**Hand-over after the visit to the city's sports and leisure department**

They run swimming pools and ice rinks whose cafés close early. They want an unattended soft serve kiosk that takes payment, fills a cup and hands it out, with the process on view behind a window. It goes to open tender as a framework of about 200 a year. Price counts alongside quality, so aim for the middle of the market.

**Place**
- Indoor halls, 10 to 32 °C, on tiled, uneven floors. Staff roll it out for service.
- At most 1.3 m wide, 1.45 m deep and 2.8 m high once installed. It arrives through a doorway 1.3 m wide and 2.2 m high.
- At most 350 kg empty.
- 230 V single phase, at most 2,400 W.
- No flammable refrigerant. EN 60335-2-75 applies.

**Serving**
- Their 180 ml paper cup: rim 78 mm, foot 56 mm, height 58 mm, nesting at 7 mm. Filled, up to 0.3 kg.
- One flavour, three sauces.
- At least 240 cups aboard. At least 10 litres of mix, topped up daily and kept at 5 °C or below.
- Peaks of 30 cups an hour after lessons.
- Contactless cards, and banknotes up to 82 mm wide. An advertising screen of at least 28 inches.

**Public**
- Everything a customer touches lies 600 to 1,250 mm above the floor.
- No hand may reach moving machinery. Whatever closes the pickup opening pushes with 40 N at most, and stays shut against 200 N.
- People lean on the front: 300 N anywhere.

**Cleaning**
- Removable parts that touch product come out for washing without tools.

**Our side**
We have machining, sheet metal, tube work, welding, coating, plastics fabrication and printing in house. Suppliers cover castings, mouldings, extrusions, forgings, springs, refrigeration, drives and electronics.

**Design reasoning**

**What the tender fixes**

The 2.2 m doorway and the 2.8 m ceiling are different limits, so the lit sign becomes a separate header. The cabinet is 1,950 mm high on its casters. The header bolts on from inside the roof and its arch reaches 2,483 mm.

Full, the kiosk may reach about 365 kg. On an uneven floor two casters can carry it all, 1.8 kN each, so I buy levelling casters rated at 250 kg.

A wall 460 mm behind the door's face parts the serving chamber from the freezer.

**One cup, four stations**

The cup must visit the cup drop, nozzle, sauce outlets and pickup port. A gantry would need strokes of about 480 x 290 mm plus a lift, with two more rails above a deck that catches drips. A swing arm of 300 mm puts all four stations on one circle, with a single shaft through the deck.

- **Swing.** Cup, pocket and spin motor are about 0.67 kg at 0.3 m. With the arm that makes roughly 0.08 kg m². Reaching 90°/s in 0.2 s takes 0.6 N m; the stepper with its 1:40 worm gives 4 N m. The worm locks, so a hand can't turn the arm. About 3 N m tips the shaft, or 77 N at each of two 6804 bearings 39 mm apart.
- **Lift.** About 5 kg moves, by estimate, so 50 N against a rated 100 N. A ball rail guides it and a power-off brake holds it. Travel is 180 mm.
- **Spin.** A small worm gearmotor turns the acetal pocket at 40 rpm while the cup fills.

**240 cups in a 1.3 m chamber**

A single stack of 240 cups is 58 + 239 x 7 = 1,731 mm tall. The chamber has 1,297 mm. Five tubes take stacks of 55 cups, each 436 mm tall, 275 in all. They turn on a needle thrust bearing. The cups' friction on the shelf is about 1.1 kg x 9.81 x 0.3 x 0.092 m = 0.3 N m, and the worm gearmotor gives 3 N m.

Four cams under the drop position hold the lowest rim and wedge it off the next. An internal ring gear keeps them in step. A full stack weighs only 2.2 N, and the 0.22 N m gearmotor gives about 15 N at a cam's 14.5 mm lip. Whether that parts cups that cling is to be tested.

**Frozen stock for the rush**

Freezing each order from liquid would leave two minutes a cup at the peak. I keep a stock instead, in a stainless cylinder of 100 mm bore holding about 2 litres gross. Refrigerant runs round it in a jacket. R452A doesn't burn.

The 1.1 kW motor gives 7.5 N m at 1,400 rpm. A 6:1 ribbed belt makes that about 43 N m at 233 rpm after losses. In line with the beater, the motor alone would end 1,080 mm back, in the rear door; below the cylinder it fits. The beater's 14 mm square sees 43,000 / (0.208 x 14³) = 75 MPa in shear. At the drive's peak of 80 N m that rises to 140 MPa, and annealed stainless steel yields in shear at about 120 MPa. So the smaller motor that the power limit calls for must peak below 68 N m at the beater, or the square must grow; then it is to be tested.

Acetal blades scrape the wall, and an auger presses the product through a clear head. The tank above holds 12 litres, cooled by a coil that a pressure regulator holds at −2 °C.

**A valve meant to fail shut**

A 300 N linear actuator lifts an acetal piston 40 mm. Its spring of 1.76 N/mm is compressed 45 mm when shut and 85 mm when open, so it pushes with 79 to 149 N. The actuator runs back under 25 N, and mix at 0.5 bar on the 25 mm piston takes another 25 N. When power goes, that leaves the spring 29 N against the seals' friction, which must be measured; the 300 N actuator has room for a stiffer spring.

**An opening for cups, not hands**

A flap 170 mm high can't swing inward: the cup pocket stands 29 mm behind the port's backing plate. Outward, it would strike the customer. A polycarbonate shutter slides down 200 mm instead, and its top ends 3 mm below the opening.

Its stepper is current-limited to 30 N. Shut, a brake of 0.5 N m on an 8 mm lead holds 2π x 0.5 / 0.008 = 393 N before friction. A switch that proves the shutter shut releases the power of lift, swing, spin, magazine, separator, draw valve and UV lamp, so none of these runs with the port open. For washing with the door open, a rest contact of the door's relay feeds the valve.

**Frame, skin and the rest of the shop work**

At 200 a year, dedicated tools are hard to justify. The frame is 40 mm box tube, sawn and welded, under laser-cut steel skins that are powder coated with it. Stainless sheet makes the deck, cowl and freezer chassis. Corners leave relief for the fold.

The shutter interrupts the door's sill, so two short rails are joined by a 20 mm aluminium bar behind it. Leaning with 300 N at mid-span gives 150 N x 569 mm / 1,333 mm³ = 64 MPa in the bar, whose 6063-T6 yields at about 170 MPa.

The window is 5 mm polycarbonate, as acrylic may shatter. Held only at its edges it could bend up to 30 mm under 300 N, and the cup pocket passes 20 mm behind the port, and 16 mm behind the heads of its frame's screws. So a bar of 30 x 20 mm tube is welded across the window at a height of 980 mm. Below it the pane bends 0.184 x 300 N x (282 mm)² / (2,350 MPa x (5 mm)³) = 15 mm, and the bar adds up to 2 mm. Above it the pane bends about 27 mm, stretching included, and the magazine stands 64 mm off. Under a hand the pane sees about 25 MPa; polycarbonate yields at about 60 MPa.

The cylinder's cover, the shafts and the valve's piston and nozzle are turned. The separator is sintered in PA12 with 0.3 mm of play, because its cams carry helical wedges. The head is milled from clear copolyester.

Casters, hinges, locks, motors, refrigeration units, screens and payment units are bought.

**Leads, hoses and order of building**

Looms run up the left wall beside the electrical tray. The door's leads hang in a loop by the hinges; the carriage's hang under the deck. Both part at plugs. The arm's two leads pass through the hollow gearbox and shaft. Three peristaltic pumps push sauce through 8 mm bore hose.

The frame is welded and coated first, then lined. Header, tray, magazine and lift follow. The lift is built on the bench and tilted in through the deck's slot. The charged freezer slides in from behind, and the doors come last. For washing, thumb screws free the cowl, a pin frees the valve rod, and four hand nuts free the head. The beater then draws out forward. The sauce hoses pull off, and thumb screws free nozzle and spouts from the head.

**Check against the tender**

- **Size:** met. 1,172 mm wide over the hinges, 1,283 mm deep from card reader to rear lock, 2,483 mm high; 1,950 mm without the header.
- **Mass:** my budget was 280 kg. The estimate is 318 kg, over budget but under 350 kg. To be weighed.
- **Power:** missed by this sum, to be tested. Beater motor, compressor and fan draw 6.5 + 3.5 + 0.3 = 10.3 A, or up to 2,369 W, which leaves little for the electronics: the monitor alone takes 40 W. The beater needs a smaller motor, sized from the torque measured in frozen mix, and freezing may take longer.
- **Floor and moving:** met, on four levelling casters.
- **Refrigerant:** met, R452A.
- **EN 60335-2-75:** to be tested.
- **Cups and mix:** met, 275 cups and 12 litres. The 0.3 kg cup is within every drive's rating.
- **Sauces, payment, screen:** met, with three pumps, a contactless card terminal, a reader for 82 mm notes and a 31.5 inch monitor.
- **Mix at 5 °C, hall at 32 °C, 30 cups an hour:** to be tested. The tank has a flat floor and no agitator, so mix may settle or warm unevenly.
- **Reach:** met. The port starts at 695 mm and the touch screen ends at 1,137 mm.
- **Hands and machinery:** to be tested. With the port open, lift, swing, spin, magazine, separator and draw valve are dead. If the shutter's switch cut only the first three, nothing but the controller would hold the others. How far a hand reaches is to be tested.
- **Closing push:** to be tested. The current limit gives 30 N, but the first knock, with motor and shutter in motion, may add to that.
- **Holding 200 N shut:** the brake holds it; bracket and shutter are to be tested.
- **Leaning:** to be tested. The sill's bar is strong enough but gives by some millimetres. By the sums above, 300 N neither breaks the polycarbonate window nor bends it into the magazine. At the port, 17 mm of bending leave only 3 mm between backing plate and cup pocket, and none at a screw head 16 mm off. The port's ring and frame stiffen the pane there; whether that keeps the screw off the pocket is to be tested. As the sum stands they touch, so the heads must be sunk into the 5 mm backing plate.
- **Washing without tools:** open for two parts. The float switch, on an M10 nut, and the shaft seal, pressed into the cylinder's cover, touch mix too. They need fastenings that a hand can undo, unless the buyer agrees to cleaning in place. Head, piston, beater, auger and blades come out by hand. Nozzle and sauce spouts have thumb screws, as socket screws would need a hex key. The nozzle's two stand 46 mm apart, so their heads clear it by 1.5 mm; at 42 mm they would strike it.
- **Price:** not costed.

Two trade-offs remain. Filling the tank means reaching the rear door every day. The large panels' edges are broken 0.2 mm by hand brushing, which costs bench time.

One hazard stays open. Under the cowl only the controller stops the lift, at 135 mm of its 180 mm travel; at full travel the cup would run 30 mm past the nozzle's end. A hard-wired limit for that position isn't in the model yet, and must be added before release.

You won't find the beater's smaller motor in the model that follows. We won't release it until that is settled.

design.py (build123d, millimetres) builds the pieces and their assembly, and ends with product, the parts list, where each made piece names the folder of its shop programs. Its other words: bodies: what moves as one, the first standing still; joins: how the copies of a body hold; joints: a tree, each at 0 in the pose drawn; stops: copies that meet at the end of a range; couples: gears, screws, belts and cables; springs: their two ends; cables: drawn only; order: each copy with the way it comes from, and how far; show: about six seconds of the product at work; yearly: how many are made in a year; spec: the ratings, loads, sizes and flows of such a product; drives: what moves each axis; tools: tool points with their payload. Part 1 of 7:

FILE: design.py
"""Soft serve vending kiosk: a cabinet with a freezer, a cup magazine and a lift-and-swing cup carrier."""
import math
from functools import cache

from build123d import *


X, Y, Z = (1, 0, 0), (0, 1, 0), (0, 0, 1)
LEFT, RIGHT, FORE, AFT, DOWN, UP = (-1, 0, 0), X, (0, -1, 0), Y, (0, 0, -1), Z
PITCH = {2: 0.4, 3: 0.5, 4: 0.7, 5: 0.8, 6: 1, 8: 1.25, 10: 1.5, 12: 1.75}  # ISO coarse threads
CLEAR = {2: 2.4, 3: 3.4, 4: 4.5, 5: 5.5, 6: 6.6, 8: 9, 10: 11}  # ISO 273 medium clearance holes
CLINCH = {5: 6.4, 6: 8.7}  # holes for self-clinching nuts
STUD_BASE, STUD_HEAD = 20, 1.5  # diameter and height of a weld stud's base
RIVET_NUT = 7  # hole for a blind rivet nut M5
WASHERS = {3: (3.2, 7, 0.5), 4: (4.3, 9, 0.8), 8: (8.4, 16, 1.6)}  # ISO 7089: bore, outside, thickness
WIDE_WASHER = (5.3, 15, 1.2)  # ISO 7093
SUNK = 2.24  # head of an ISO 10642 screw, in diameters
POINT = 0.3  # of a drill, in diameters
PRESS = 0.02  # bearing seats and keyseats are so much under size
PILOT = {3.5: 2.7, 4.2: 3.2}  # pilot holes for tapping screws


def both(v):
    return -v, v


def grid(us, vs):
    return [(u, v) for u in us for v in vs]


def square(side, other=None):
    return grid(both(side / 2), both((other or side) / 2))


def row(count, pitch, middle=0):
    return [middle + (k - (count - 1) / 2) * pitch for k in range(count)]


def polar(radius, angle, about=(0, 0)):
    return about[0] + radius * math.cos(math.radians(angle)), about[1] + radius * math.sin(math.radians(angle))


def around(radius, count, start=0):
    return [polar(radius, start + 360 * k / count) for k in range(count)]


def moved(points, to=(0, 0), angle=0):
    """A pattern turned about its middle and set down at another place."""
    return [polar(math.hypot(u, v), math.degrees(math.atan2(v, u)) + angle, to) for u, v in points]


# ---------------------------------------------------------------- cabinet
WIDTH, DEPTH, BOTTOM, TOP, CORNER = 1160, 1080, 100, 1950, 60
HALF, HEIGHT, MID = WIDTH / 2, TOP - BOTTOM, (TOP + BOTTOM) / 2
SKIN, REAR_T = 1.2, 1.0
EDGE_BREAK = 0.2  # on panels whose cut edges a hand meets; the blank is cut square and deburred by brush
CAB_Y = 41  # the cabinet's front edge, behind the door
SEAM_X = 500  # the rolled sides meet floor and roof here
TUBE, TUBE_WALL, HINGE_WALL = 40, 1.2, 2  # frame
INNER = HALF - SKIN - TUBE
POST_X, POST_L = INNER + TUBE / 2, HEIGHT - 2 * CORNER
POST_YS = (CAB_Y + TUBE / 2, DEPTH - REAR_T - TUBE / 2)
SIDE_RAIL_L, RUNNER_L = POST_YS[1] - POST_YS[0] - TUBE, DEPTH - REAR_T - CAB_Y
CASTER_X, CASTER_YS, CASTER_BOLTS = 425, (125, 940), square(58)
CASTER_AT, CASTER_TURNS = grid(both(CASTER_X), CASTER_YS), (135, -20, 225, 30)
PAD, PAD_T = 90, 8
SLEEVE_D, SLEEVE_WALL = 10, 1.5  # keep bolts from crushing the rails
RUNNER_Z = BOTTOM + SKIN + PAD_T + TUBE / 2
LOW_RAIL_Z = RUNNER_Z + TUBE
DECK_Z, DECK_T = 560, 1.5
DECK_TOP, DECK_RAIL_Z = DECK_Z + DECK_T, DECK_Z - TUBE / 2
WALL_Y, LINER_T = 460, 0.8  # back of the serving chamber
MID_RAIL_Y, SHELF_RAIL_Y = WALL_Y + TUBE / 2, 1000
BEARER_L = SHELF_RAIL_Y - MID_RAIL_Y - TUBE
CEILING_Z = 1860  # its upper face
CEILING_LOW, TOP_RAIL_YS = CEILING_Z - SKIN, (140, WALL_Y)
INTAKE_Y, INTAKE_SLOTS = 770, grid(row(4, 150), row(14, 20))
HATCH = (600, 300)  # roof opening into the header
GROMMET_HOLE, GROMMET_BORE, GROMMET_GROOVE, SMALL_GROMMET = 22, 16, 1.5, (10, 6, 2)
LOOM_RING, SMALL_RING, LOOM_X, LOOM_RING_ZS = (78, 68), (44, 32), -487, (640, 1060, 1480, 1790)
REAR_W, REAR_H, REAR_GAP, REAR_LIP, REAR_RETURN = 940, 1440, 3, 25, 12  # rear door
JAMB_L, JAMB_FOOT, HINGE_PAD, HINGE_PAD_T = 1400, 58, (64, 120), 4
REAR_VENTS = grid(row(2, 160, -220), row(16, 18, 715)) + grid(row(4, 160), row(3, 18, 1660))
INLET_AT, INLET_CUT, INLET_SCREWS = (-400, 235), (33, 25), grid(both(21), [0])  # IEC C20
LINER_SCREW_ZS, CEILING_SCREW_XS, CEILING_SCREW_Y = row(3, 550, 1250), row(3, 400), -12  # into the front posts and the top rails
STOP_AT, STOP_EARS, STOP_LEAD = (79, 900), both(41), 19  # the stop button's box, on the liner's right wing behind the console
GASKET_W, GASKET_H = 8, 6.5  # soft foam: 42 N on the lock side, 0.6 N m at the key

# ---------------------------------------------------------------- door
FACE_T, DOOR_D = 5, 39
DOOR_IN = FACE_T + SKIN
WINDOW_W, SILL_Z, LINTEL_Z, WINDOW_R, WINDOW_BAR_Z = 980, 688, 1856, 30, 980
STILE_W, STILE_D, STILE_WALL = 20, 30, 1.5
STILE_X = HALF - SKIN - STILE_W / 2
SILL_RAIL_Z, SILL_GAP, SILL_BAR, SILL_BAR_L, SILL_BOLT_XS = 606, 190, 20, 580, (*both(215), *both(275))  # the shutter runs between two rails, and a bar joins them behind it
SILL_RAIL_L, SILL_BAR_Y = STILE_X - STILE_W / 2 - SILL_GAP, DOOR_IN + STILE_D + 1
FACE_SCREWS = [(x, MID + z) for x, z in grid((-535, 0, 535), both(878)) + grid(both(547), both(320))]
HINGE_ZS, HINGE_W, HINGE_H, HINGE_T = (-803, -338, 338, 803), 60, 60, 7  # heights from the door's middle
HINGE_Y, HINGE_SCREW, HINGE_ROWS = 40, 18, both(18)
HINGE_HOLE_ZS = [z + dz for z in HINGE_ZS for dz in HINGE_ROWS]
REAR_HINGE_X, REAR_HINGE_ZS = (REAR_W + REAR_GAP) / 2, row(3, 560)
LOCK_AT, LOCK_D, LOCK_FLATS, LOCK_REACH = (520, 1080), 19, 16, CAB_Y + TUBE + 0.1
LOCK_PLATE, LOCK_PLATE_T = (66, 80), 3
REAR_LOCK_AT, JAMB_T, JAMB_X, REAR_SWITCH_AT = (-440, MID), 1.5, -REAR_W / 2 - REAR_GAP - 4, (54, -100)
REAR_LOCK_REACH = REAR_LIP + JAMB_T + 0.5
CAM_L, CAM_W, CAM_T, CAM_SQUARE, RAMP_DEPTH, RAMP_ANGLE = 35, 22, 5, 8, 2.5, 20
PORT_AT, PORT_D, RING_D, RING_T = (-68, 780), 170, 260, 20
TAIL_AT, TAIL_D, RING_EDGE = polar(156, -47), 74, 4
LAMP_R, LAMP_GROOVE, LAMP_DEPTH = 107, 14, 12
FRAME_SCREWS, FRAME_T, BACKING_T = [polar(122, angle) for angle in (-20, 30, 90, 150, 200)], 15, 5  # the shutter's clear frame behind the ring
RING_LEAD_AT, RING_SCREWS, RING_THREAD = (128, -118), [*FRAME_SCREWS, polar(122, 270)], 12.5
CONSOLE_X, CONSOLE_Z, CONSOLE_W, CONSOLE_D, CONSOLE_H, CONSOLE_FRONT = 352, 525, 260, 145, 623, 399
SLOPE = math.degrees(math.atan2(CONSOLE_D, CONSOLE_H - CONSOLE_FRONT))
CONSOLE_BACK_T, CONSOLE_BOLTS, CONSOLE_LEAD_AT = 2, grid(both(114), (35, 560)), (60, 45)
SERVICE_AT, SERVICE, SERVICE_COVER = (-45, 258), (106, 284), (126, 328)  # the cash box comes out here
SERVICE_SCREWS = grid([0], both(SERVICE[1] / 2 + 12))
TOUCH_W, TOUCH_H, TOUCH_STUDS, SOUND_SLOTS = 142, 240, square(170, 140), grid(both(108), row(3, 70))
NOTE_AT, CARD_AT, PAY_SCREWS = (-50, 321), (60, 321), square(74, 86)
NOTE_BODY, CASH_BOX = (86, 74, 110), (86, 165, 78)  # for notes up to 82 x 160
SHUTTER_W, SHUTTER_T, SHUTTER_Z, SHUTTER_H, SHUTTER_TRAVEL = 200, 6, 470, 422, 200
GUIDE_W, GUIDE_D, GUIDE_GRIP, GUIDE_Z, GUIDE_L, GROOVE_Y = 24, 15, 6, 265, 415, 8.5
GUIDE_STUD_X, GUIDE_Y = SHUTTER_W / 2 + 9, DOOR_IN + STUD_HEAD
DOOR_SWITCH_X, DOOR_STOP_X = 480, 520

# ---------------------------------------------------------------- lead screw drives of lift and shutter
NEMA17, NEMA17_L, NEMA17_BOLTS, NEMA17_PILOT, BRAKE = 42.3, 48, square(31), 22, (38, 28)
LEAD_D, LIFT_LEAD, SHUTTER_LEAD, LEAD_NUT_BOLTS = 8, 4, 8, grid([0], both(8))
BRACKET_T, BRACKET_W, BRACKET_REACH, BRACKET_H, BRACKET_BOLTS = 2, 68, 28, 45, grid(both(10), [37])
BUFFER_H, BUFFER_OFF = 5, 17
SHUTTER_Y = GUIDE_Y + GROOVE_Y + SHUTTER_T / 2  # its back
SHUTTER_NUT = (PORT_AT[0], SHUTTER_Y + BRACKET_REACH, SHUTTER_Z + 10)
BRIDGE_ZS = (SHUTTER_NUT[2] - SHUTTER_TRAVEL - BUFFER_H - BRACKET_T, SHUTTER_NUT[2] + BRACKET_T + BUFFER_H)
BRIDGE_Y, BRIDGE_STUD_Z, BRIDGE_SWITCH_X = GUIDE_Y + GUIDE_D - SHUTTER_NUT[1], 18, -30
GUIDE_STUD_ZS = (BRIDGE_ZS[0] + BRIDGE_STUD_Z, BRIDGE_ZS[1] + BRIDGE_STUD_Z, 660)
SWITCH_D, SWITCH_L, SWITCH_H, SWITCH_T, SWITCH_FOOT = 8, 40, 60, 3, grid([-16], both(7))  # M8 x 1 barrel switches
SWITCH_GAP, PLUNGER = 1, 6  # half of a proximity switch's range; a door switch's plunger, pressed in
SHUT_SWITCH_L = 22  # a short barrel, which stays under the deck's rail

# ---------------------------------------------------------------- header
HEADER_H, HEADER_D, HEADER_T, STRAP_T = 250, 1066, 0.8, 3
HEADER_Z = TOP + STRAP_T + HEADER_H / 2
SIGN_D, SIGN_FACE_T, ARCH_R, ARCH_Z = 35, 4, 395, 10
BAND_D = SIGN_D - SIGN_FACE_T - HEADER_T
ARCH_FOOT = math.degrees(math.asin((HEADER_H / 2 - ARCH_Z) / (ARCH_R - HEADER_T)))
STRAP_YS, STRAP_BOLT_X = (100, 560, 960), 400
SPACER_D, SPACER_THREAD, SPACER_AT = 16, 11, square(1000, 140) + grid(both(150), [290])
SIGN_LAMPS, SIGN_LEAD_AT = ((-240, 0), (240, 0), (0, 210)), (0, 60)
LAMP_L, LAMP_W, LAMP_H = 400, 12, 8

# ---------------------------------------------------------------- advertising screen
SCREEN_X, SCREEN_Y, SCREEN_W, SCREEN_L, SCREEN_D, SCREEN_TILT = 162, 80, 736, 462, 135, 12
SCREEN_T, SCREEN_LIP, PICTURE, PICTURE_DOWN = 1.0, 24, (672, 378), 261
SCREEN_FOOT = polar(SCREEN_L, SCREEN_TILT - 90)
SCREEN_BOLTS = [grid(row(3, 300), [y]) for y in (-13, SCREEN_D + 13)]
VESA, MONITOR_D, YOKE_T, YOKE_SCREWS = square(200), 28, 1.5, both(80)  # VESA 200
YOKE_SCREW_Z = -SCREEN_T - MONITOR_D - 12
CEILING_LEAD_AT, CEILING_LAMP_AT = (SCREEN_X - 280, 190), (-320, 400)

# ---------------------------------------------------------------- cup carrier
SWING_AT, REACH, ARM_ANGLE = (-140, 390), 300, 249
HOME, DROP, PORT, SAUCE, NOZZLE = 180, 233, 284, 346, 360  # the arm's stations in plan
LIFT_RANGE, HOUSING_Z, LIFT_SCREW_L, FILL_LIFT = (-25, 155), 320, 220, 110  # the top is for catching a cup; under the cowl the controller stops at FILL_LIFT
CUP_RIM, CUP_NECK, CUP_FOOT, CUP_H, CUP_PITCH, STACK = 78, 72, 56, 58, 7, 55
LIFT_PLATE_T, LIFT_PLATE_X, LIFT_BOLT_XS = 8, (-45, 90), (-30, 75)  # from the swing axis
LIFT_PLATE_Y = WALL_Y - LIFT_PLATE_T
RAIL_L, RAIL_Z, RAIL_HOLES, RAIL_H, SLIDER_BOLTS, SLIDER_Z = 270, 352, row(7, 40), 16, square(25), -33  # MGN15H
CARRIAGE_T, CARRIAGE_LOW = 6, -65
HOUSING_W, HOUSING_H, HOUSING_FRONT = 64, 70, -34
HOUSING_BACK = LIFT_PLATE_Y - RAIL_H - CARRIAGE_T - SWING_AT[1]
HOUSING_BOLTS, SEAT_Z, FLAG_Z, KEY_WINDOW = grid(both(25), (30, 58)), 24, 16, (-10, 14)  # the flag points along the arm, and faces its switch at HOME
SWING_RANGE, STOP_PIN, STOP_R, STOP_DEPTH, STOP_ARM_L, STOP_ARM_Z = (HOME - 2, NOZZLE + 2), (5, 16), 22, 7, 20, HOUSING_H + 6  # ISO 2338 pins
STOP_SPREAD = math.degrees(math.asin(STOP_PIN[0] / STOP_R))
STOP_PINS = [polar(STOP_R, end + 90 + side * STOP_SPREAD) for end, side in zip(SWING_RANGE, (-1, 1))]
NEMA23, NEMA23_L, NEMA23_BOLTS, NEMA23_PILOT = 56.4, 56, square(47.14), 38.1  # the worm gearbox has the face of a NEMA 23 motor
WORM_OUT, WORM_BORE, WORM_OFFSET = 14, 8, -20  # its hollow output shaft, and the worm's axis
WORM_KEY, WORM_KEY_H, WORM_KEY_L, WORM_KEY_DEPTH, WORM_KEY_Z = 5, 3, 16, 1.9, 13  # DIN 6885-3 flat key, which comes with the gearbox
WORM_KEY_R, KEY_SLOT_Z = WORM_OUT / 2 - WORM_KEY_DEPTH + WORM_KEY_H, 20  # the key's back, and the middle of its slot's round end in the swing shaft
B608, B6804, B6005 = (8, 22, 7), (20, 32, 7), (25, 47, 12)  # bore, outside, width
LIFT_SCREW_X, LIFT_NUT_Z = HOUSING_W / 2 + BRACKET_REACH, 5
BLOCK_W, BLOCK_T, BLOCK_FRONT, BLOCK_BACK, BLOCK_BOLTS = 44, 12, -24, LIFT_PLATE_Y - SWING_AT[1], both(12)
BLOCK_ZS = (HOUSING_Z + LIFT_NUT_Z + LIFT_RANGE[0] - BUFFER_H - BLOCK_T, HOUSING_Z + LIFT_NUT_Z + LIFT_RANGE[1] + BRACKET_T + BUFFER_H + BLOCK_T)
LIFT_SWITCH_AT = (-24, HOUSING_Z + CARRIAGE_LOW + LIFT_RANGE[0] + 5)
ARM_Z, ARM_W, ARM_T, ARM_LIP, ARM_NOSE = 642, 60, 2, 16, 24
HUB_D, HUB_H, HUB_SKIRT, HUB_BOLTS, HUB_SET_Z = 54, 30, 16, around(17, 3, 30), 9
HUB_Z = ARM_Z - ARM_T - HUB_H - HOUSING_Z
SHAFT_D, SHAFT_BORE, SHAFT_FLAT, FLAT_W = 25, 10, 9, 10
CAP_D, CAP_H, CAP_BORE, CAP_ROOF, CAP_LEAD_Z = 52, 88, 24, 50, 36
ARM_LEAD_X, CUP_SWITCH_X = 90, REACH - 60
SPIN_BOLTS, SPIN_SHAFT = grid((-24, 9), both(9)), 6  # 370 worm gearmotor
POCKET_D, POCKET_FLOOR, POCKET_H, POCKET_SET_Z, POCKET_THROAT = 90, 15, 54, 7, (63, 32)  # a 30 degree funnel above the throat
DECK_COLLAR = (32, 1.5, 15)  # outside, wall, height
DECK_SLOT, COLLAR_PLATE_D, LIFT_SKEW, LIFT_TILT = (31, 54), 70, 10, 54  # the lift goes in whole, tilted through this slot
COLLAR_SCREWS = moved(grid(both(25), [0]), angle=LIFT_SKEW)
ARM_PLUG = (13, 11, 22)  # lies in the hub's cap

# ---------------------------------------------------------------- cup magazine and separator
TUBES, TUBE_CIRCLE, MAGAZINE_D, MAGAZINE_TURN = 5, 92, 280, -40
DROP_AT = polar(REACH, DROP, SWING_AT)
MAGAZINE_AT = polar(-TUBE_CIRCLE, MAGAZINE_TURN, DROP_AT)
SHELF_Z, PLATE_T, THRUST_T, COLUMN_L = 950, 5, 4, 426
ROTOR_Z = SHELF_Z + PLATE_T + THRUST_T
POST_PAD, POST_PAD_T = (70, 40), 6  # each is welded to a rail under the deck
STAND_AT = ((-415, CAB_Y + TUBE + POST_PAD[1] / 2), (POST_PAD[0] / 2 - INNER, 290), (-108, WALL_Y - POST_PAD[1] / 2))
STAND_W, STAND_D, STAND_BOLTS = 50, 25, grid(both(18), [0])
STAND_L, STAND_HOLLOW, STAND_THREAD = SHELF_Z - DECK_TOP, (22, 19), 16
CUP_TUBE_D, CUP_TUBE_WALL, CUP_WAY, COLLAR_D, COLLAR_H, COLLAR_SPIGOT, COLLAR_LEDGE = 85, 0.8, 80, 93, 18, 88, 4
CUP_TUBE_L = COLUMN_L - 2 * COLLAR_LEDGE
COLUMN_D, COLUMN_SPIGOT, COLUMN_BOLTS, THRUST_D = 45, 20, around(16.5, 3), 35
STEADY, STEADY_Y, STEADY_H, COLUMN_SET_Z = (40, 60), 9, 50, 7  # the block that steadies the column; heights from the motor's face
SLIDE_BUSH, SLIDE_BUSH_ZS = (20, 23, 10), (14, 40)  # ISO 3547: bore, outside, length
INDEX_R, INDEX_ANGLE = 130, 252
MAGAZINE_BOLTS, MAGAZINE_SHAFT = grid(both(14), (-10, 30)), 8  # 5840 worm gearmotor
LID_T = 3
SEPARATOR_D, SEPARATOR_H, SEPARATOR_LID, SEPARATOR_FLOOR = 140, 30, 4, 5
MODULE, CAM_TEETH, RING_TEETH, GEAR_W, CAMS, PRINT_PLAY = 1.5, 12, 80, 7, 4, 0.3
CAM_CIRCLE, RING_GEAR_D, JOURNAL_D = MODULE * (RING_TEETH - CAM_TEETH) / 2, 132, 8
GEAR_Z = SEPARATOR_FLOOR - SEPARATOR_H + PRINT_PLAY
SEPARATOR_BOLTS, CAM_MOTOR_ANGLE, CAM_MOTOR_BOLTS = around(50, CAMS, 45), 270, grid([0], both(9))
CAM_MOTOR_PILOT, CUP_LEAD_IN, LEDGE_ARC, WEDGE_ARC = 12, 2, (162, 310), (148, -45)  # at rest a cam faces the cups at 180 degrees
CAM_LAG, CHUTE_L, CHUTE_WALL = 5, 45, 3  # the driven cams lag by their backlash; the chute leads the rim until the foot is in the pocket
LINER_LEAD_AT = (-175, 925)

# ---------------------------------------------------------------- freezer: from the cylinder's axis at its front panel
FREEZER_X, FREEZER_Z = SWING_AT[0] + REACH, 930
COWL_W, COWL_D, COWL_Z, COWL_H, COWL_R, COWL_T, COWL_LIP = 436, 160, -75, 615, 20, 1.0, 20
COWL_SCREWS = grid(both(COWL_W / 2 + 11), (-50, 330))
DISPLAY_AT, DISPLAY, PANE_AT, PANE, PANE_T = (68, 185), (186, 106), (76, -2), (232, 110), 3
BASE_T, BASE_X, BASE_D = 2, (-550, 240), 560
BASE_Z = DECK_TOP + BASE_T - FREEZER_Z
FREEZER_BOLT_X = 340
FREEZER_BOLTS = grid(both(FREEZER_BOLT_X), (MID_RAIL_Y, SHELF_RAIL_Y))
PANEL_W, PANEL_TOP, PANEL_T, PANEL_LIP, PANEL_LEAD_AT = 430, 400, 1.5, 24, (150, 365)
BORE, BARREL_D, BARREL_Y = 100, 106, (-38, 220)
FLANGE, FLANGE_T, HEAD_STUDS, BREAK_T = 140, 10, square(110), 5
FLANGE_Y = PANEL_T + BREAK_T
JACKET_D, JACKET_WALL, JACKET_Y, JACKET_RING_T = 120, 2, (FLANGE_Y + FLANGE_T, 190), 5
BAFFLE_WIRE, BAFFLE_PITCH, BAFFLE_TURNS, BAFFLE_Y = 4.8, 24, 5, 40
UNION_D, UNION_WALL, UNION_L, UNION_YS, LAG_D = 12, 1.2, 32, (28, 174), 170
UNION_X = -JACKET_D / 2 + 1.5
COVER_D, COVER_Y, COVER_L, COVER_BOLTS, INLET_Y, NECK_Z = 130, BARREL_Y[1] - 5, 45, around(57, 4, 45), 235, 56
SEAL = (20, 35, 7)
SEAL_ENTRY_D = 18  # ISO 6194-1: the small end of the beater's lead-in for the lip, and the size over its square's corners
BULKHEAD_Y, BULKHEAD_T = COVER_Y + COVER_L, 2
CARTRIDGE_Y, CARTRIDGE_L, CARTRIDGE_FLANGE, CARTRIDGE_SEAT = BULKHEAD_Y + BULKHEAD_T, 68, 10, 24
DRIVE_SQUARE, DRIVE_HEAD, DRIVE_END, DRIVE_END_L, KEY, KEY_L = 14, 20, 22, 32, 6, 28  # DIN 6885 keys
PULLEY_Y = CARTRIDGE_Y + CARTRIDGE_L
PULLEY_D, PULLEY_L, PULLEY_W, PULLEY_EYES, PULLEY_EYE_D = 270, 33, 28, around(80, 6), 68
PINION_D, BELT_RIBS, RIB_PITCH, BELT_T = 45, 10, 2.34, 3  # ISO 9982 PJ
BELT_Y = PULLEY_Y + PULLEY_L - PULLEY_W / 2
GUARD_Y, GUARD_W, GUARD_D, GUARD_Z, GUARD_T, GUARD_POSTS = 378, 330, 50, (-335, 150), 1.0, grid(both(150), (-60, 85))
GUARD_POST_D, GUARD_POST_L, GUARD_THREAD = 12, GUARD_Y - GUARD_T - CARTRIDGE_Y - STUD_HEAD, 14
MOTOR_X, MOTOR_Y, MOTOR_H, MOTOR_SHAFT, MOTOR_SHAFT_L = 90, 325, 80, 19, 40  # IEC 80, B3
MOTOR_FEET, MOTOR_SLIDE = grid(both(62.5), (-50, -150)), 22
BED, BED_Y, BED_T = (198, 150), -100, 6
BEATER_D, BEATER_JOURNAL, SPIDER_YS, SPIDER_T, SPIDER_ARM, SPIDER_HUB, BLADES = 20, 12, (25, 220), 6, 16, 34, 3
BAR_D, BAR_R, BLADE_LEAD, BLADE_T, HOOK_W, HOOK_L, BLADE_PLAY = 8, 35, 30, 5, 14.4, 6, 1  # each edge runs 30 degrees ahead of its bar
VANE_T, VANE_R, VANE_ARC, VANE_ANGLE, VANE_YS, VANE_TURN = 3, 48.5, 35, 20, row(6, 30, 125), 69
AUGER_D, AUGER_CORE, AUGER_LEAD, AUGER_FLIGHT, AUGER_YS = 99, 48, 48, 6, (-36, SPIDER_YS[0] + SPIDER_T)
AUGER_RING_Y, AUGER_GROOVE = -33, (16, 3.3)  # floor and width, for an O-ring 15.5 x 2.5 that grips the auger's bore and keeps mix out of it
LEAD_IN_ANGLE, LEAD_IN_L, LEAD_IN_R = 20, 2.5, 1  # ISO 3601-2, at both mouths: the auger spares that ring even if it is offered nose first after washing
HEAD, HEAD_Y, HEAD_RECESS, GASKET_T, BUSH_D, BUSH_L = 140, (-100, -35), 5.4, 3, 16, 12
HEAD_FLOOR = HEAD_Y[1] - HEAD_RECESS
RECESS_D, MAGNET, HEAD_SWITCH_AT = BARREL_D + 0.3, (6, 3), (63, 0)
PISTON_Y, PISTON_D, PISTON_L, STROKE, OUTLET_Z, OUTLET_D = SWING_AT[1] - WALL_Y, 25, 165, 40, -37, 18
PISTON_SEAL_Z, PISTON_PIN_Z, ROD_D, HEAD_LEAD_IN = 66, 155, 14, 1.5
SEAT_D, SEAT_L, SEAT_SEAL_Z, NOSE_Z = 18, 14, 7, (1.5, 30)  # the piston's nose shuts the nozzle's spigot, so no seal crosses the outlet
NOZZLE_D, NOZZLE_T, NOZZLE_L, NOZZLE_SCREWS = 58, 4, 20, grid(both(23), [0])  # the thumb screws' heads clear the nozzle
CLIP_Z, CLIP = 100, (12, 23, 1.3)  # DIN 6799: groove, outside, thickness
SPRING_SEAT_D, SPRING_SEAT_T, SPRING_SEAT_BORE, SPRING_GUIDE_D, SPRING_GUIDE_L = 28, 2.5, 14.5, 20, 55
SPRING_WIRE, SPRING_D, SPRING_COILS, SPRING_FREE, SPRING_L = 2.5, 26, 15, 145, 100  # 79 N shut, 149 N open
SPRING_Z = CLIP_Z + CLIP[2] + SPRING_SEAT_T
ACTUATOR_Z, LUG_W, CHEEK_T = SPRING_Z + SPRING_L, 16, 3
ACTUATOR_PIN_Z = ACTUATOR_Z + 143
SPOUTS, SPOUT_Z, SPOUT_D, SPOUT_WALL, SPOUT_L, SPOUT_SCREWS = grid(row(3, 16), [-142]), -60, 10, 1, 30, grid(both(18), [-42])
TANK_DECK_Z, LAG_T = 110, 20
TANK_Y, TANK_Z, TANK_D, TANK_H, TANK_T, TANK_LAG_D = 170, TANK_DECK_Z + LAG_T, 260, 240, 1.0, 310
NECK_D, NECK_WALL, NECK_L, FEED_D, FEED_WALL, FEED_L, FLOAT_AT = 19, 1.4, TANK_Z + PANEL_T - NECK_Z, 16, 1, 310, (-70, 120)
FLOAT_WAY = 32
DRIP_HALF, DRIP_Z, DRIP_LIP, DRIP_T, DRIP_END, DRAIN_AT = 90, -125, 20, 1.0, 326, (-15, 56)
PIPE_S, PIPE_L, PIPE_WALL, PIPE_R, SOCKET = 6.35, 9.52, 0.8, 25, 8  # 1/4 and 3/8 inch copper
COIL_Z, COIL_PITCH, COIL_TURNS = 150, 38, 5
COMPRESSOR_AT, COMPRESSOR_FEET = (-130, 125), square(170, 70)
SUCTION_AT, DISCHARGE_AT = (-226, UNION_YS[1], -230), (-238, 100, -200)
CONDENSER_X, CONDENSER_Y, CONDENSER, CONDENSER_FEET, FAN_BOLTS = -380, 440, (320, 70, 300), grid(both(140), (15, 55)), square(250)
CONDENSER_IN, DRIER_AT = (DISCHARGE_AT[0], CONDENSER_Y + 20, -50), (-200, CONDENSER_Y + 50, -315)
SUCTION_PATH = [(UNION_X - UNION_L + SOCKET, UNION_YS[1], 0), (-285, UNION_YS[1], 0), (-285, *SUCTION_AT[1:]), (SUCTION_AT[0] + SOCKET, *SUCTION_AT[1:])]
DISCHARGE_PATH = [(*DISCHARGE_AT[:2], DISCHARGE_AT[2] - SOCKET), (*DISCHARGE_AT[:2], -22), (*CONDENSER_IN[:2], -22), (*CONDENSER_IN[:2], CONDENSER_IN[2] - SOCKET)]
PROCESS_AT, PRESSURE_AT = (DISCHARGE_AT[0], DISCHARGE_AT[1] + 40, DISCHARGE_AT[2]), (CONDENSER_IN[0] - 60, *CONDENSER_IN[1:])
REGULATOR_X, REGULATOR_H, PIPE_LAG_D = -240, 95, 26
SOLENOIDS_AT, SOLENOID_FEET, CAPILLARY = ((-175, 400), (-70, 420)), grid([0], both(10)), 2  # for the tank and for the barrel
DUCT, DUCT_WALL = (CONDENSER[0], 290), 10
HOSE_D, HOSES_AT = 11, grid([185], row(3, 30, 45))  # bore 8
UV_AT, UV_SCREWS = (150, 50), grid([0], both(95))
PAN_AT, BIN_AT = (FREEZER_X, 370), (FREEZER_X, 320)

# ---------------------------------------------------------------- sauce rack, on the right wall beside the rear door
RACK_AT, RACK_W, RACK_H, RACK_D, RACK_LIP, RACK_T = (810, 670), 300, 365, 88, 40, 1.2
RACK_STUDS, PUMPS_AT, PUMP_STUDS, BARB_REACH = grid(both(135), (60, 270)), grid(row(3, 90), [330]), grid(both(33), [0]), 40

# ---------------------------------------------------------------- electrical tray
TRAY_AT, TRAY_W, TRAY_H, TRAY_D, TRAY_T, TRAY_FOOT = (770, 1500), 480, 520, 20, 1.5, 24
TRAY_STUDS = square(400, TRAY_H + TRAY_FOOT + 2)
HOOD_T, HOOD_SLOT, HOOD_POSTS = 0.6, 36, grid(both(225), (68, -95))
BOARD_AT, BOARD, BOARD_R, BOARD_T, BOARD_HOLES, STANDOFF_H = (-100, 165), (240, 150), 3, 1.6, grid(row(3, 115), both(70)) + grid(both(115), [0]), 12
COMPUTER_AT, COMPUTER_SCREWS = (150, 165), square(100)
SUPPLY_24_AT, SUPPLY_24_SCREWS, SUPPLY_12_AT, SUPPLY_12_SCREWS = (-90, -10), square(150, 50), (150, -10), grid(both(27.5), [0])
SOCKET_H = 9  # plugged, above the board
SOCKETS = {**dict(zip(("supply", "stop", "door", "valve", "shutter", "magazine", "separator", "spin", "lift", "swing", "computer", "display"), grid(row(12, 18), [58]))),
           **dict(zip(("sign", "chamber", "screen lamp", "pump 1", "pump 2", "pump 3", "tank valve", "uv", "ring", "compressor", "beater", "barrel valve"), grid(row(12, 14.5, -20), [-58]))),
           "rear door": (-104, -25), "firm": (-104, -40), "head": (-88, -25), "pressure": (-88, -38),
           **dict(zip(("probe", "float", "cup", "shutter home", "index", "swing home", "lift home", "shutter shut"), grid([104], row(8, 13, -3.5))))}
DIN_V, DIN_L, DIN_SCREWS = -170, 440, row(3, 200)  # EN 60715 rail, 35 x 7.5
BREAKER_U, TERMINALS_U, CONTACTOR_US, RELAY_U, EARTH_AT = 190, 110, (30, -30), -85, (70, -242)
LOCK_WASHER_T, LUG_T, LUG_L, LUG_BARREL = 0.7, 0.8, 18, 5


# ---------------------------------------------------------------- sketches and features that many pieces share
PLANES, WAYS = {"x": Plane.YZ, "y": Plane.XZ, "z": Plane.XY}, {"x": X, "y": Y, "z": Z}


def across(axis, at=0):
    """The sketch plane square to an axis. Its two coordinates are the other axes, in the order x, y, z."""
    return PLANES[axis].offset(-at if axis == "y" else at)


def spot(axis, at, point):
    """A point of that plane in space."""
    return tuple(across(axis, at).from_local_coords(point))


def holes(axis, points, d, start, end, mode=Mode.SUBTRACT):
    with BuildSketch(across(axis, start)) as circles:
        with Locations(*points):
            Circle(d / 2)
    extrude(circles.sketch, amount=end - start, dir=WAYS[axis], mode=mode)


def boss(axis, points, d, start, end):
    holes(axis, points, d, start, end, Mode.ADD)


def pad(axis, points, w, h, start, end, r=0, mode=Mode.ADD):
    with BuildSketch(across(axis, start)) as plan:
        with Locations(*points):
            RectangleRounded(w, h, r) if r else Rectangle(w, h)
    extrude(plan.sketch, amount=end - start, dir=WAYS[axis], mode=mode)


def pocket(axis, points, w, h, start, end, r=0):
    pad(axis, points, w, h, start, end, r, Mode.SUBTRACT)


def countersinks(points, d, top):
    """Holes from above for ISO 10642 screws."""
    with Locations(*[(x, y, top) for x, y in points]):
        CounterSinkHole(CLEAR[d] / 2, SUNK * d / 2, counter_sink_angle=90)


O = [(0, 0)]


def strip(plane, points, t, radii=None):
    """Section of bent sheet. One face follows the points and the metal lies to their left; radii are inside, t if not given."""
    near = [Vector(p) for p in points]
    lefts = [Vector(Z).cross((b - a).normalized()) for a, b in zip(near, near[1:])]
    far = [p + (a + b) * (t / (1 + a.dot(b))) for p, a, b in zip(near, lefts[:1] + lefts, lefts + lefts[-1:])]
    with BuildSketch(plane) as section:
        Polygon(*near, *far[::-1], align=None)
        for k, r in enumerate(radii or [t] * (len(points) - 2), 1):
            inside, outside = (far[k], near[k]) if lefts[k - 1].cross(lefts[k]).Z > 0 else (near[k], far[k])
            fillet(section.vertices().sort_by_distance(inside)[0], r)
            fillet(section.vertices().sort_by_distance(outside)[0], r + t)
    return section.sketch


def cut_edges(sheet, t):
    """The edges of a sheet's outline, slots and openings, on both its faces. Round holes lie under their screws and grommets."""
    through = lambda edge: abs(edge.length - t) < 1e-4
    rims = sheet.faces().filter_by(lambda face: any(map(through, face.edges())) and face.area < t * face.outer_wire().length)
    return rims.edges().filter_by(lambda edge: not edge.is_closed and not through(edge))


def rolled_side(height, t, top=SEAM_X, bottom=SEAM_X):
    """Section of a side that is rolled round the upper and lower corner of the kiosk's outline."""
    return strip(across("y"), [(bottom, -height / 2), (HALF, -height / 2), (HALF, height / 2), (top, height / 2)], t, [CORNER - t] * 2)


def box_tube(axis, w=TUBE, h=TUBE, wall=TUBE_WALL):
    with BuildSketch(across(axis)) as section:
        RectangleRounded(w, h, 2 * wall)
        RectangleRounded(w - 2 * wall, h - 2 * wall, wall, mode=Mode.SUBTRACT)
    return section.sketch


def annulus(outside, inside, plane=Plane.XY):
    with BuildSketch(plane) as section:
        Circle(outside / 2)
        Circle(inside / 2, mode=Mode.SUBTRACT)
    return section.sketch


def contour(corners):
    """A turned outline as (radius, z), from corners given as (diameter, z) or (diameter, z, chamfer)."""
    points, out = [Vector(c[0] / 2, c[1]) for c in corners], []
    for k, (corner, p) in enumerate(zip(corners, points)):
        out += [p + (q - p).normalized() * corner[2] for q in (points[k - 1], points[(k + 1) % len(points)])] if len(corner) > 2 else [p]
    return [(p.X, p.Y) for p in out]


def half_section(corners):
    with BuildSketch(Plane.XZ) as section:
        Polygon(*contour(corners), align=None)
    return section.sketch


def wound(radius, pitch, turns, d, bore=0):
    """Section and path of a right-handed coil that starts on +x."""
    path = Edge.make_helix(pitch, pitch * turns, radius)
    with BuildSketch(Plane(path @ 0, z_dir=Y)) as section:
        Circle(d / 2)
        if bore:
            Circle(bore / 2, mode=Mode.SUBTRACT)
    return section.sketch, path


def piped(points, d, bore=None):
    """Section and path of a bent pipe that starts at the origin."""
    with BuildLine() as path:
        FilletPolyline(*[Vector(p) - Vector(points[0]) for p in points], radius=PIPE_R)
    return annulus(d, bore or d - 2 * PIPE_WALL, Plane((0, 0, 0), z_dir=Vector(points[1]) - Vector(points[0]))), path.wire()


def involute(teeth, root, tip, thinner, z):
    """Outline of a 20 degree spur gear with a tooth on +x."""
    pitch = MODULE * teeth / 2
    base = pitch * math.cos(math.radians(20))
    unwound = lambda r: math.sqrt(max((r / base) ** 2 - 1, 0)) - math.acos(min(base / r, 1))
    half = lambda r: math.degrees((math.pi * MODULE / 2 - thinner) / (2 * pitch) + unwound(pitch) - unwound(r))
    low, step = max(root, base), 360 / teeth
    with BuildSketch(across("z", z)) as gear:
        with BuildLine():
            for k in range(teeth):
                flank = lambda r, side, k=k: polar(r, k * step + side * half(r))
                for side in (-1, 1):
                    ThreePointArc(flank(low, side), flank((low + tip) / 2, side), flank(tip, side))
                    if low > root:
                        Line(flank(root, side), flank(low, side))
                Line(flank(tip, -1), flank(tip, 1))
                Line(flank(root, 1), flank(root, -1, k + 1))
        make_face()
    return gear.sketch


def lock_hole(at, y):
    """The double-D hole that keeps a cam lock from turning."""
    with BuildSketch(across("y", y)) as hole:
        with Locations(at):
            Circle(LOCK_D / 2 + 0.2)
            Rectangle(LOCK_FLATS + 0.4, 2 * LOCK_D, mode=Mode.INTERSECT)
    return hole.sketch


def sign_outline():
    with BuildSketch(across("y")) as outline:
        with Locations((0, ARCH_Z)):
            Circle(ARCH_R)
        Rectangle(WIDTH, 2 * ARCH_R, align=(Align.CENTER, Align.MIN), mode=Mode.INTERSECT)
        RectangleRounded(WIDTH, HEADER_H, CORNER)
    return outline.sketch


# ---------------------------------------------------------------- cabinet
LINER_PILOTS, STOP_PILOTS = grid([0], [z - MID for z in LINER_SCREW_ZS]), grid([0], [STOP_AT[1] + z - MID for z in STOP_EARS])


def make_post():
    """The holes take the screws of liner and stop button; in the rear posts they are vents."""
    with BuildPart() as post:
        extrude(box_tube("z"), amount=POST_L / 2, both=True)
        holes("x", LINER_PILOTS + STOP_PILOTS, PILOT[4.2], -TUBE, 0)
    return post.part


def make_hinge_post():
    with BuildPart() as post:
        extrude(box_tube("z", wall=HINGE_WALL), amount=POST_L / 2, both=True)
        holes("x", grid([HINGE_Y + HINGE_SCREW - POST_YS[0]], HINGE_HOLE_ZS), RIVET_NUT, -TUBE, 0)
        holes("x", LINER_PILOTS, PILOT[4.2], 0, TUBE)
    return post.part


def make_cross_rail():
    """The holes take the ceiling's screws; in the lower rails they are vents."""
    with BuildPart() as rail:
        extrude(box_tube("x"), amount=INNER, both=True)
        holes("z", grid(CEILING_SCREW_XS, [CEILING_SCREW_Y]), PILOT[4.2], -TUBE, 0)
    return rail.part


def make_drilled_rail():
    """Takes the bolts of the lift and of the freezer."""
    with BuildPart() as rail:
        extrude(box_tube("x"), amount=INNER, both=True)
        holes("y", [(SWING_AT[0] + x, 0) for x in LIFT_BOLT_XS], SLEEVE_D + 0.2, -TUBE, TUBE)
        holes("z", grid(both(FREEZER_BOLT_X), [0]), SLEEVE_D + 0.2, -TUBE, TUBE)
    return rail.part


def make_rail_sleeve():
    with BuildPart() as sleeve:
        extrude(annulus(SLEEVE_D, SLEEVE_D - 2 * SLEEVE_WALL), amount=TUBE / 2, both=True)
    return sleeve.part


def make_side_rail():
    with BuildPart() as rail:
        extrude(box_tube("y"), amount=SIDE_RAIL_L / 2, both=True)
    return rail.part


def make_runner():
    with BuildPart() as runner:
        extrude(box_tube("y"), amount=RUNNER_L / 2, both=True)
    return runner.part


def make_bearer():
    with BuildPart() as bearer:
        extrude(box_tube("y"), amount=BEARER_L / 2, both=True)
    return bearer.part


def make_caster_pad():
    with BuildPart() as plate:
        with BuildSketch():
            RectangleRounded(PAD, PAD, 6)
        extrude(amount=PAD_T)
        holes("z", CASTER_BOLTS, CLEAR[6], 0, PAD_T)
    return plate.part


def make_post_pad():
    with BuildPart() as plate:
        pad("z", O, *POST_PAD, 0, POST_PAD_T, 2)
        countersinks(STAND_BOLTS, 5, POST_PAD_T)
    return plate.part


def make_floor(deburred=True):
    with BuildPart() as floor:
        with BuildSketch():
            Rectangle(2 * SEAM_X, DEPTH - CAB_Y, align=(Align.CENTER, Align.MIN))
            with Locations(*moved(INTAKE_SLOTS, (0, INTAKE_Y - CAB_Y))):
                SlotOverall(130, 8, mode=Mode.SUBTRACT)  # cooling air comes in here
        extrude(amount=SKIN)
        holes("z", [p for x, y in CASTER_AT for p in moved(CASTER_BOLTS, (x, y - CAB_Y))], 7.5, 0, SKIN)
        if deburred:
            chamfer(cut_edges(floor.part, SKIN), EDGE_BREAK)
    return floor.part


def make_roof(deburred=True):
    with BuildPart() as roof:
        extrude(strip(across("x"), [(DEPTH - CAB_Y, 0), (0, 0), (0, -30)], SKIN), amount=SEAM_X, both=True)
        holes("z", grid(both(STRAP_BOLT_X), [y - CAB_Y for y in STRAP_YS[1:]]), 8, -SKIN, 0)
        pocket("z", [(0, sum(STRAP_YS[1:]) / 2 - CAB_Y)], *HATCH, -SKIN, 0, 20)
        if deburred:
            chamfer(cut_edges(roof.part, SKIN), EDGE_BREAK)
    return roof.part


def make_lock_side(deburred=True):
    with BuildPart() as side:
        extrude(rolled_side(HEIGHT, SKIN), amount=DEPTH - CAB_Y, dir=Y)
        if deburred:
            chamfer(cut_edges(side.part, SKIN), EDGE_BREAK)
    return side.part


def make_hinge_side(deburred=True):
    with BuildPart() as side:
        extrude(rolled_side(HEIGHT, SKIN), amount=DEPTH - CAB_Y, dir=Y)
        holes("x", grid([HINGE_Y + HINGE_SCREW - CAB_Y], HINGE_HOLE_ZS), RIVET_NUT + 4, HALF - SKIN, HALF)
        if deburred:
            chamfer(cut_edges(side.part, SKIN), EDGE_BREAK)
    return side.part


def rear_hinge_holes(side):
    return grid([REAR_HINGE_X + side * HINGE_SCREW], [z + dz for z in REAR_HINGE_ZS for dz in HINGE_ROWS])


def make_rear_wall(deburred=True):
    inlet = (INLET_AT[0], INLET_AT[1] - MID)
    with BuildPart() as wall:
        with BuildSketch(across("y")):
            RectangleRounded(WIDTH - 2 * SKIN, HEIGHT - 2 * SKIN, CORNER - SKIN)
            RectangleRounded(REAR_W + 2 * REAR_GAP, REAR_H + 2 * REAR_GAP, REAR_GAP, mode=Mode.SUBTRACT)
            with Locations(inlet):
                Rectangle(*INLET_CUT, mode=Mode.SUBTRACT)
        extrude(amount=REAR_T)
        holes("y", rear_hinge_holes(1), CLEAR[5], -REAR_T, 0)
        holes("y", moved(INLET_SCREWS, inlet), CLEAR[3], -REAR_T, 0)
        if deburred:
            chamfer(cut_edges(wall.part, REAR_T), EDGE_BREAK)
    return wall.part


HINGE_PAD_X = INNER - HINGE_PAD[0] / 2
HINGE_PAD_HOLES = grid([REAR_HINGE_X + HINGE_SCREW - HINGE_PAD_X], HINGE_ROWS)


def make_hinge_pad():
    """Leads a rear hinge's load into the post."""
    with BuildPart() as plate:
        pad("y", O, *HINGE_PAD, -HINGE_PAD_T, 0, 2)
        holes("y", HINGE_PAD_HOLES, CLINCH[5], -HINGE_PAD_T, 0)
    return plate.part


def make_rear_jamb():
    """Stops the rear door over its whole height, takes its lock's cam, and carries its switch on a tab."""
    with BuildPart() as jamb:
        extrude(strip(across("z"), [(22, -REAR_LIP), (0, -REAR_LIP), (0, -REAR_T), (-JAMB_FOOT, -REAR_T)], JAMB_T), amount=JAMB_L / 2, both=True)
        pad("y", [(REAR_SWITCH_AT[0] - 14, REAR_SWITCH_AT[1])], 54, 28, -REAR_LIP - JAMB_T, -REAR_LIP, 3)
        holes("y", [REAR_SWITCH_AT], SWITCH_D + 0.3, -REAR_LIP - JAMB_T, -REAR_LIP)
    return jamb.part


def make_rear_door(deburred=True):
    w, h, flat = REAR_W / 2, REAR_H / 2, 2 * REAR_T
    with BuildPart() as door:
        extrude(strip(across("z"), [(w - REAR_RETURN, -REAR_LIP), (w, -REAR_LIP), (w, 0), (-w, 0), (-w, -REAR_LIP), (REAR_RETURN - w, -REAR_LIP)], REAR_T), amount=h - flat - 1, both=True)
        extrude(strip(across("x"), [(3 - REAR_LIP, -h), (0, -h), (0, h), (3 - REAR_LIP, h)], REAR_T), amount=w - flat - 1, both=True)
        with BuildSketch(across("y")):
            with Locations(*moved(REAR_VENTS, (0, -MID))):
                SlotOverall(140, 8)  # warm air leaves here
        extrude(amount=REAR_T, mode=Mode.SUBTRACT)
        extrude(lock_hole((REAR_LOCK_AT[0], 0), 0), amount=REAR_T, mode=Mode.SUBTRACT)
        holes("y", rear_hinge_holes(-1), CLINCH[5], -REAR_T, 0)
        if deburred:
            chamfer(cut_edges(door.part, REAR_T), EDGE_BREAK)
    return door.part


def make_deck():
    here = (0, -CAB_Y)
    with BuildPart() as deck:
        with BuildSketch():
            Rectangle(2 * INNER, WALL_Y + TUBE - CAB_Y, align=(Align.CENTER, Align.MIN))
        extrude(amount=DECK_T)
        with BuildSketch():
            with Locations(*moved([SWING_AT], here)):
                SlotOverall(DECK_SLOT[1], DECK_SLOT[0], rotation=90 + LIFT_SKEW)
        extrude(amount=DECK_T, mode=Mode.SUBTRACT)
        holes("z", moved(moved(COLLAR_SCREWS, SWING_AT), here), CLINCH[5], 0, DECK_T)
        holes("z", moved([PAN_AT], here), DECK_COLLAR[0] - 2 * DECK_COLLAR[1], 0, DECK_T)
        holes("z", moved([p for at in STAND_AT for p in moved(STAND_BOLTS, at)], here), 6.5, 0, DECK_T)
        holes("z", moved(grid(both(FREEZER_BOLT_X), [MID_RAIL_Y]), here), 7.5, 0, DECK_T)
    return deck.part


def make_deck_collar():
    d, wall, height = DECK_COLLAR
    with BuildPart() as collar:
        extrude(annulus(d, d - 2 * wall), amount=height)
    return collar.part

def make_collar_plate():
    with BuildPart() as plate:
        extrude(annulus(COLLAR_PLATE_D, DECK_COLLAR[0] - 2 * DECK_COLLAR[1]), amount=DECK_T)
        holes("z", COLLAR_SCREWS, CLEAR[5], 0, DECK_T)
    return plate.part


LINER_SCREWS, STOP_SCREWS = grid([POST_YS[0]], LINER_SCREW_ZS), grid([POST_YS[0]], [STOP_AT[1] + z for z in STOP_EARS])
CEILING_SCREWS = grid(CEILING_SCREW_XS, [y + CEILING_SCREW_Y for y in TOP_RAIL_YS])


def make_liner():
    depth, here = WALL_Y - CAB_Y, (0, -DECK_TOP)
    with BuildPart() as liner:
        extrude(strip(across("z"), [(INNER, -depth), (INNER, 0), (-INNER, 0), (-INNER, -depth)], LINER_T), amount=CEILING_LOW - DECK_TOP, dir=Z)
        pocket("y", [(FREEZER_X, 0)], PANEL_W - 24, 2 * (FREEZER_Z + PANEL_TOP - 12 - DECK_TOP), -LINER_T, 0, 5)
        holes("y", moved(COWL_SCREWS, (FREEZER_X, FREEZER_Z - DECK_TOP)), CLINCH[5], -LINER_T, 0)
        holes("y", moved([LINER_LEAD_AT], here), GROMMET_HOLE, -LINER_T, 0)
        pocket("x", [(LOCK_REACH + CAM_T / 2 - WALL_Y, LOCK_AT[1] - DECK_TOP)], 9, 2 * CAM_L + 6, INNER - LINER_T, INNER, 2)
        holes("x", moved(LINER_SCREWS, (-WALL_Y, -DECK_TOP)), CLEAR[5], -INNER, INNER)
        holes("x", moved(STOP_SCREWS, (-WALL_Y, -DECK_TOP)), CLEAR[5], 0, INNER)
        holes("x", [(STOP_AT[0] + STOP_LEAD - WALL_Y, STOP_AT[1] - DECK_TOP)], SMALL_GROMMET[0], 0, INNER)
    return liner.part


def make_ceiling():
    with BuildPart() as ceiling:
        extrude(strip(across("x"), [(0, 40), (0, 0), (MID_RAIL_Y - CAB_Y, 0)], SKIN), amount=INNER, both=True)
        holes("z", moved(SCREEN_BOLTS[0] + SCREEN_BOLTS[1], (SCREEN_X, SCREEN_Y - CAB_Y)), CLINCH[6], 0, SKIN)
        holes("z", moved(CEILING_SCREWS, (0, -CAB_Y)), CLEAR[5], 0, SKIN)
        holes("z", moved([CEILING_LEAD_AT], (0, -CAB_Y)), GROMMET_HOLE, 0, SKIN)
        holes("z", [(CEILING_LAMP_AT[0] + LAMP_L / 2 + 14, CEILING_LAMP_AT[1] - CAB_Y)], GROMMET_HOLE, 0, SKIN)
    return ceiling.part


def make_switch_bracket():
    with BuildPart() as bracket:
        extrude(strip(across("y"), [(-24, 0), (0, 0), (0, SWITCH_H + 11)], SWITCH_T), amount=16, both=True)
        holes("x", [(0, SWITCH_H)], SWITCH_D + 0.3, -SWITCH_T, 0)
        holes("z", SWITCH_FOOT, CLEAR[4], 0, SWITCH_T)
    return bracket.part


# ---------------------------------------------------------------- door, with its origin in the middle of each sheet
def on_door(points, at=(0, 0)):
    return moved(points, (at[0], at[1] - MID))


def make_door_panel():
    with BuildPart() as panel:
        with BuildSketch(across("y")):
            RectangleRounded(WIDTH, HEIGHT, CORNER)
        extrude(amount=SKIN, dir=Y)
        with BuildSketch(across("y")):
            with Locations((0, (SILL_Z + LINTEL_Z) / 2 - MID)):
                RectangleRounded(WINDOW_W, LINTEL_Z - SILL_Z, WINDOW_R)
            with Locations((CONSOLE_X - CONSOLE_W / 2 + 4, CONSOLE_Z - MID)):  # a tongue carries the console
                RectangleRounded(2 * CONSOLE_W, CONSOLE_H - 10, 10, align=Align.MIN, mode=Mode.SUBTRACT)
        extrude(amount=SKIN, dir=Y, mode=Mode.SUBTRACT)
        extrude(lock_hole(on_door([LOCK_AT])[0], 0), amount=SKIN, dir=Y, mode=Mode.SUBTRACT)
        holes("y", on_door(FACE_SCREWS), CLINCH[6], 0, SKIN)
        holes("y", on_door(CONSOLE_BOLTS, (CONSOLE_X, CONSOLE_Z)), CLEAR[6], 0, SKIN)
        holes("y", on_door([CONSOLE_LEAD_AT], (CONSOLE_X, CONSOLE_Z)), GROMMET_HOLE, 0, SKIN)
        holes("y", on_door(RING_SCREWS[-1:], PORT_AT), CLEAR[4], 0, SKIN)
        holes("y", on_door([RING_LEAD_AT], PORT_AT), SMALL_GROMMET[0], 0, SKIN)
        pocket("y", on_door([SERVICE_AT], (CONSOLE_X, CONSOLE_Z)), *SERVICE, 0, SKIN, 5)
        holes("y", on_door(moved(SERVICE_SCREWS, SERVICE_AT), (CONSOLE_X, CONSOLE_Z)), CLINCH[5], 0, SKIN)
    return panel.part


def make_door_face():
    with BuildPart() as face:
        with BuildSketch(across("y")):
            RectangleRounded(WIDTH, HEIGHT, CORNER)
        extrude(amount=FACE_T, dir=Y)
        holes("y", on_door([PORT_AT]), PORT_D, 0, FACE_T)
        holes("y", on_door(FACE_SCREWS + moved(CONSOLE_BOLTS, (CONSOLE_X, CONSOLE_Z))), 9, 0, FACE_T)  # room for the sheet to grow
        holes("y", on_door([CONSOLE_LEAD_AT], (CONSOLE_X, CONSOLE_Z)), GROMMET_HOLE + 8, 0, FACE_T)
        holes("y", on_door([LOCK_AT]), LOCK_D + 2, 0, FACE_T)
        holes("y", on_door(RING_SCREWS, PORT_AT), CLEAR[4], 0, FACE_T)
        holes("y", on_door([RING_LEAD_AT], PORT_AT), SMALL_GROMMET[0] + 6, 0, FACE_T)
        pocket("y", on_door([SERVICE_AT], (CONSOLE_X, CONSOLE_Z)), *SERVICE, 0, FACE_T, 5)
        holes("y", on_door(moved(SERVICE_SCREWS, SERVICE_AT), (CONSOLE_X, CONSOLE_Z)), 12, 0, FACE_T)
    return face.part


def make_service_cover():
    """Parts the console and its cash box from the serving chamber."""
    with BuildPart() as cover:
        pad("y", O, *SERVICE_COVER, 0, SKIN, 6)
        holes("y", SERVICE_SCREWS, CLEAR[5], 0, SKIN)
    return cover.part


SILL_NUTS = [(x - SILL_GAP - SILL_RAIL_L / 2, 0) for x in SILL_BOLT_XS if x > 0]


def make_sill_rail():
    with BuildPart() as rail:
        extrude(box_tube("x", STILE_D, STILE_W, STILE_WALL), amount=SILL_RAIL_L / 2, both=True)
        holes("y", SILL_NUTS, RIVET_NUT, 0, STILE_D)
    return rail.part


def make_sill_bar():
    with BuildPart() as bar:
        pad("x", O, SILL_BAR, SILL_BAR, *both(SILL_BAR_L / 2))
        holes("y", grid(SILL_BOLT_XS, [0]), CLEAR[5], *both(SILL_BAR / 2))
    return bar.part
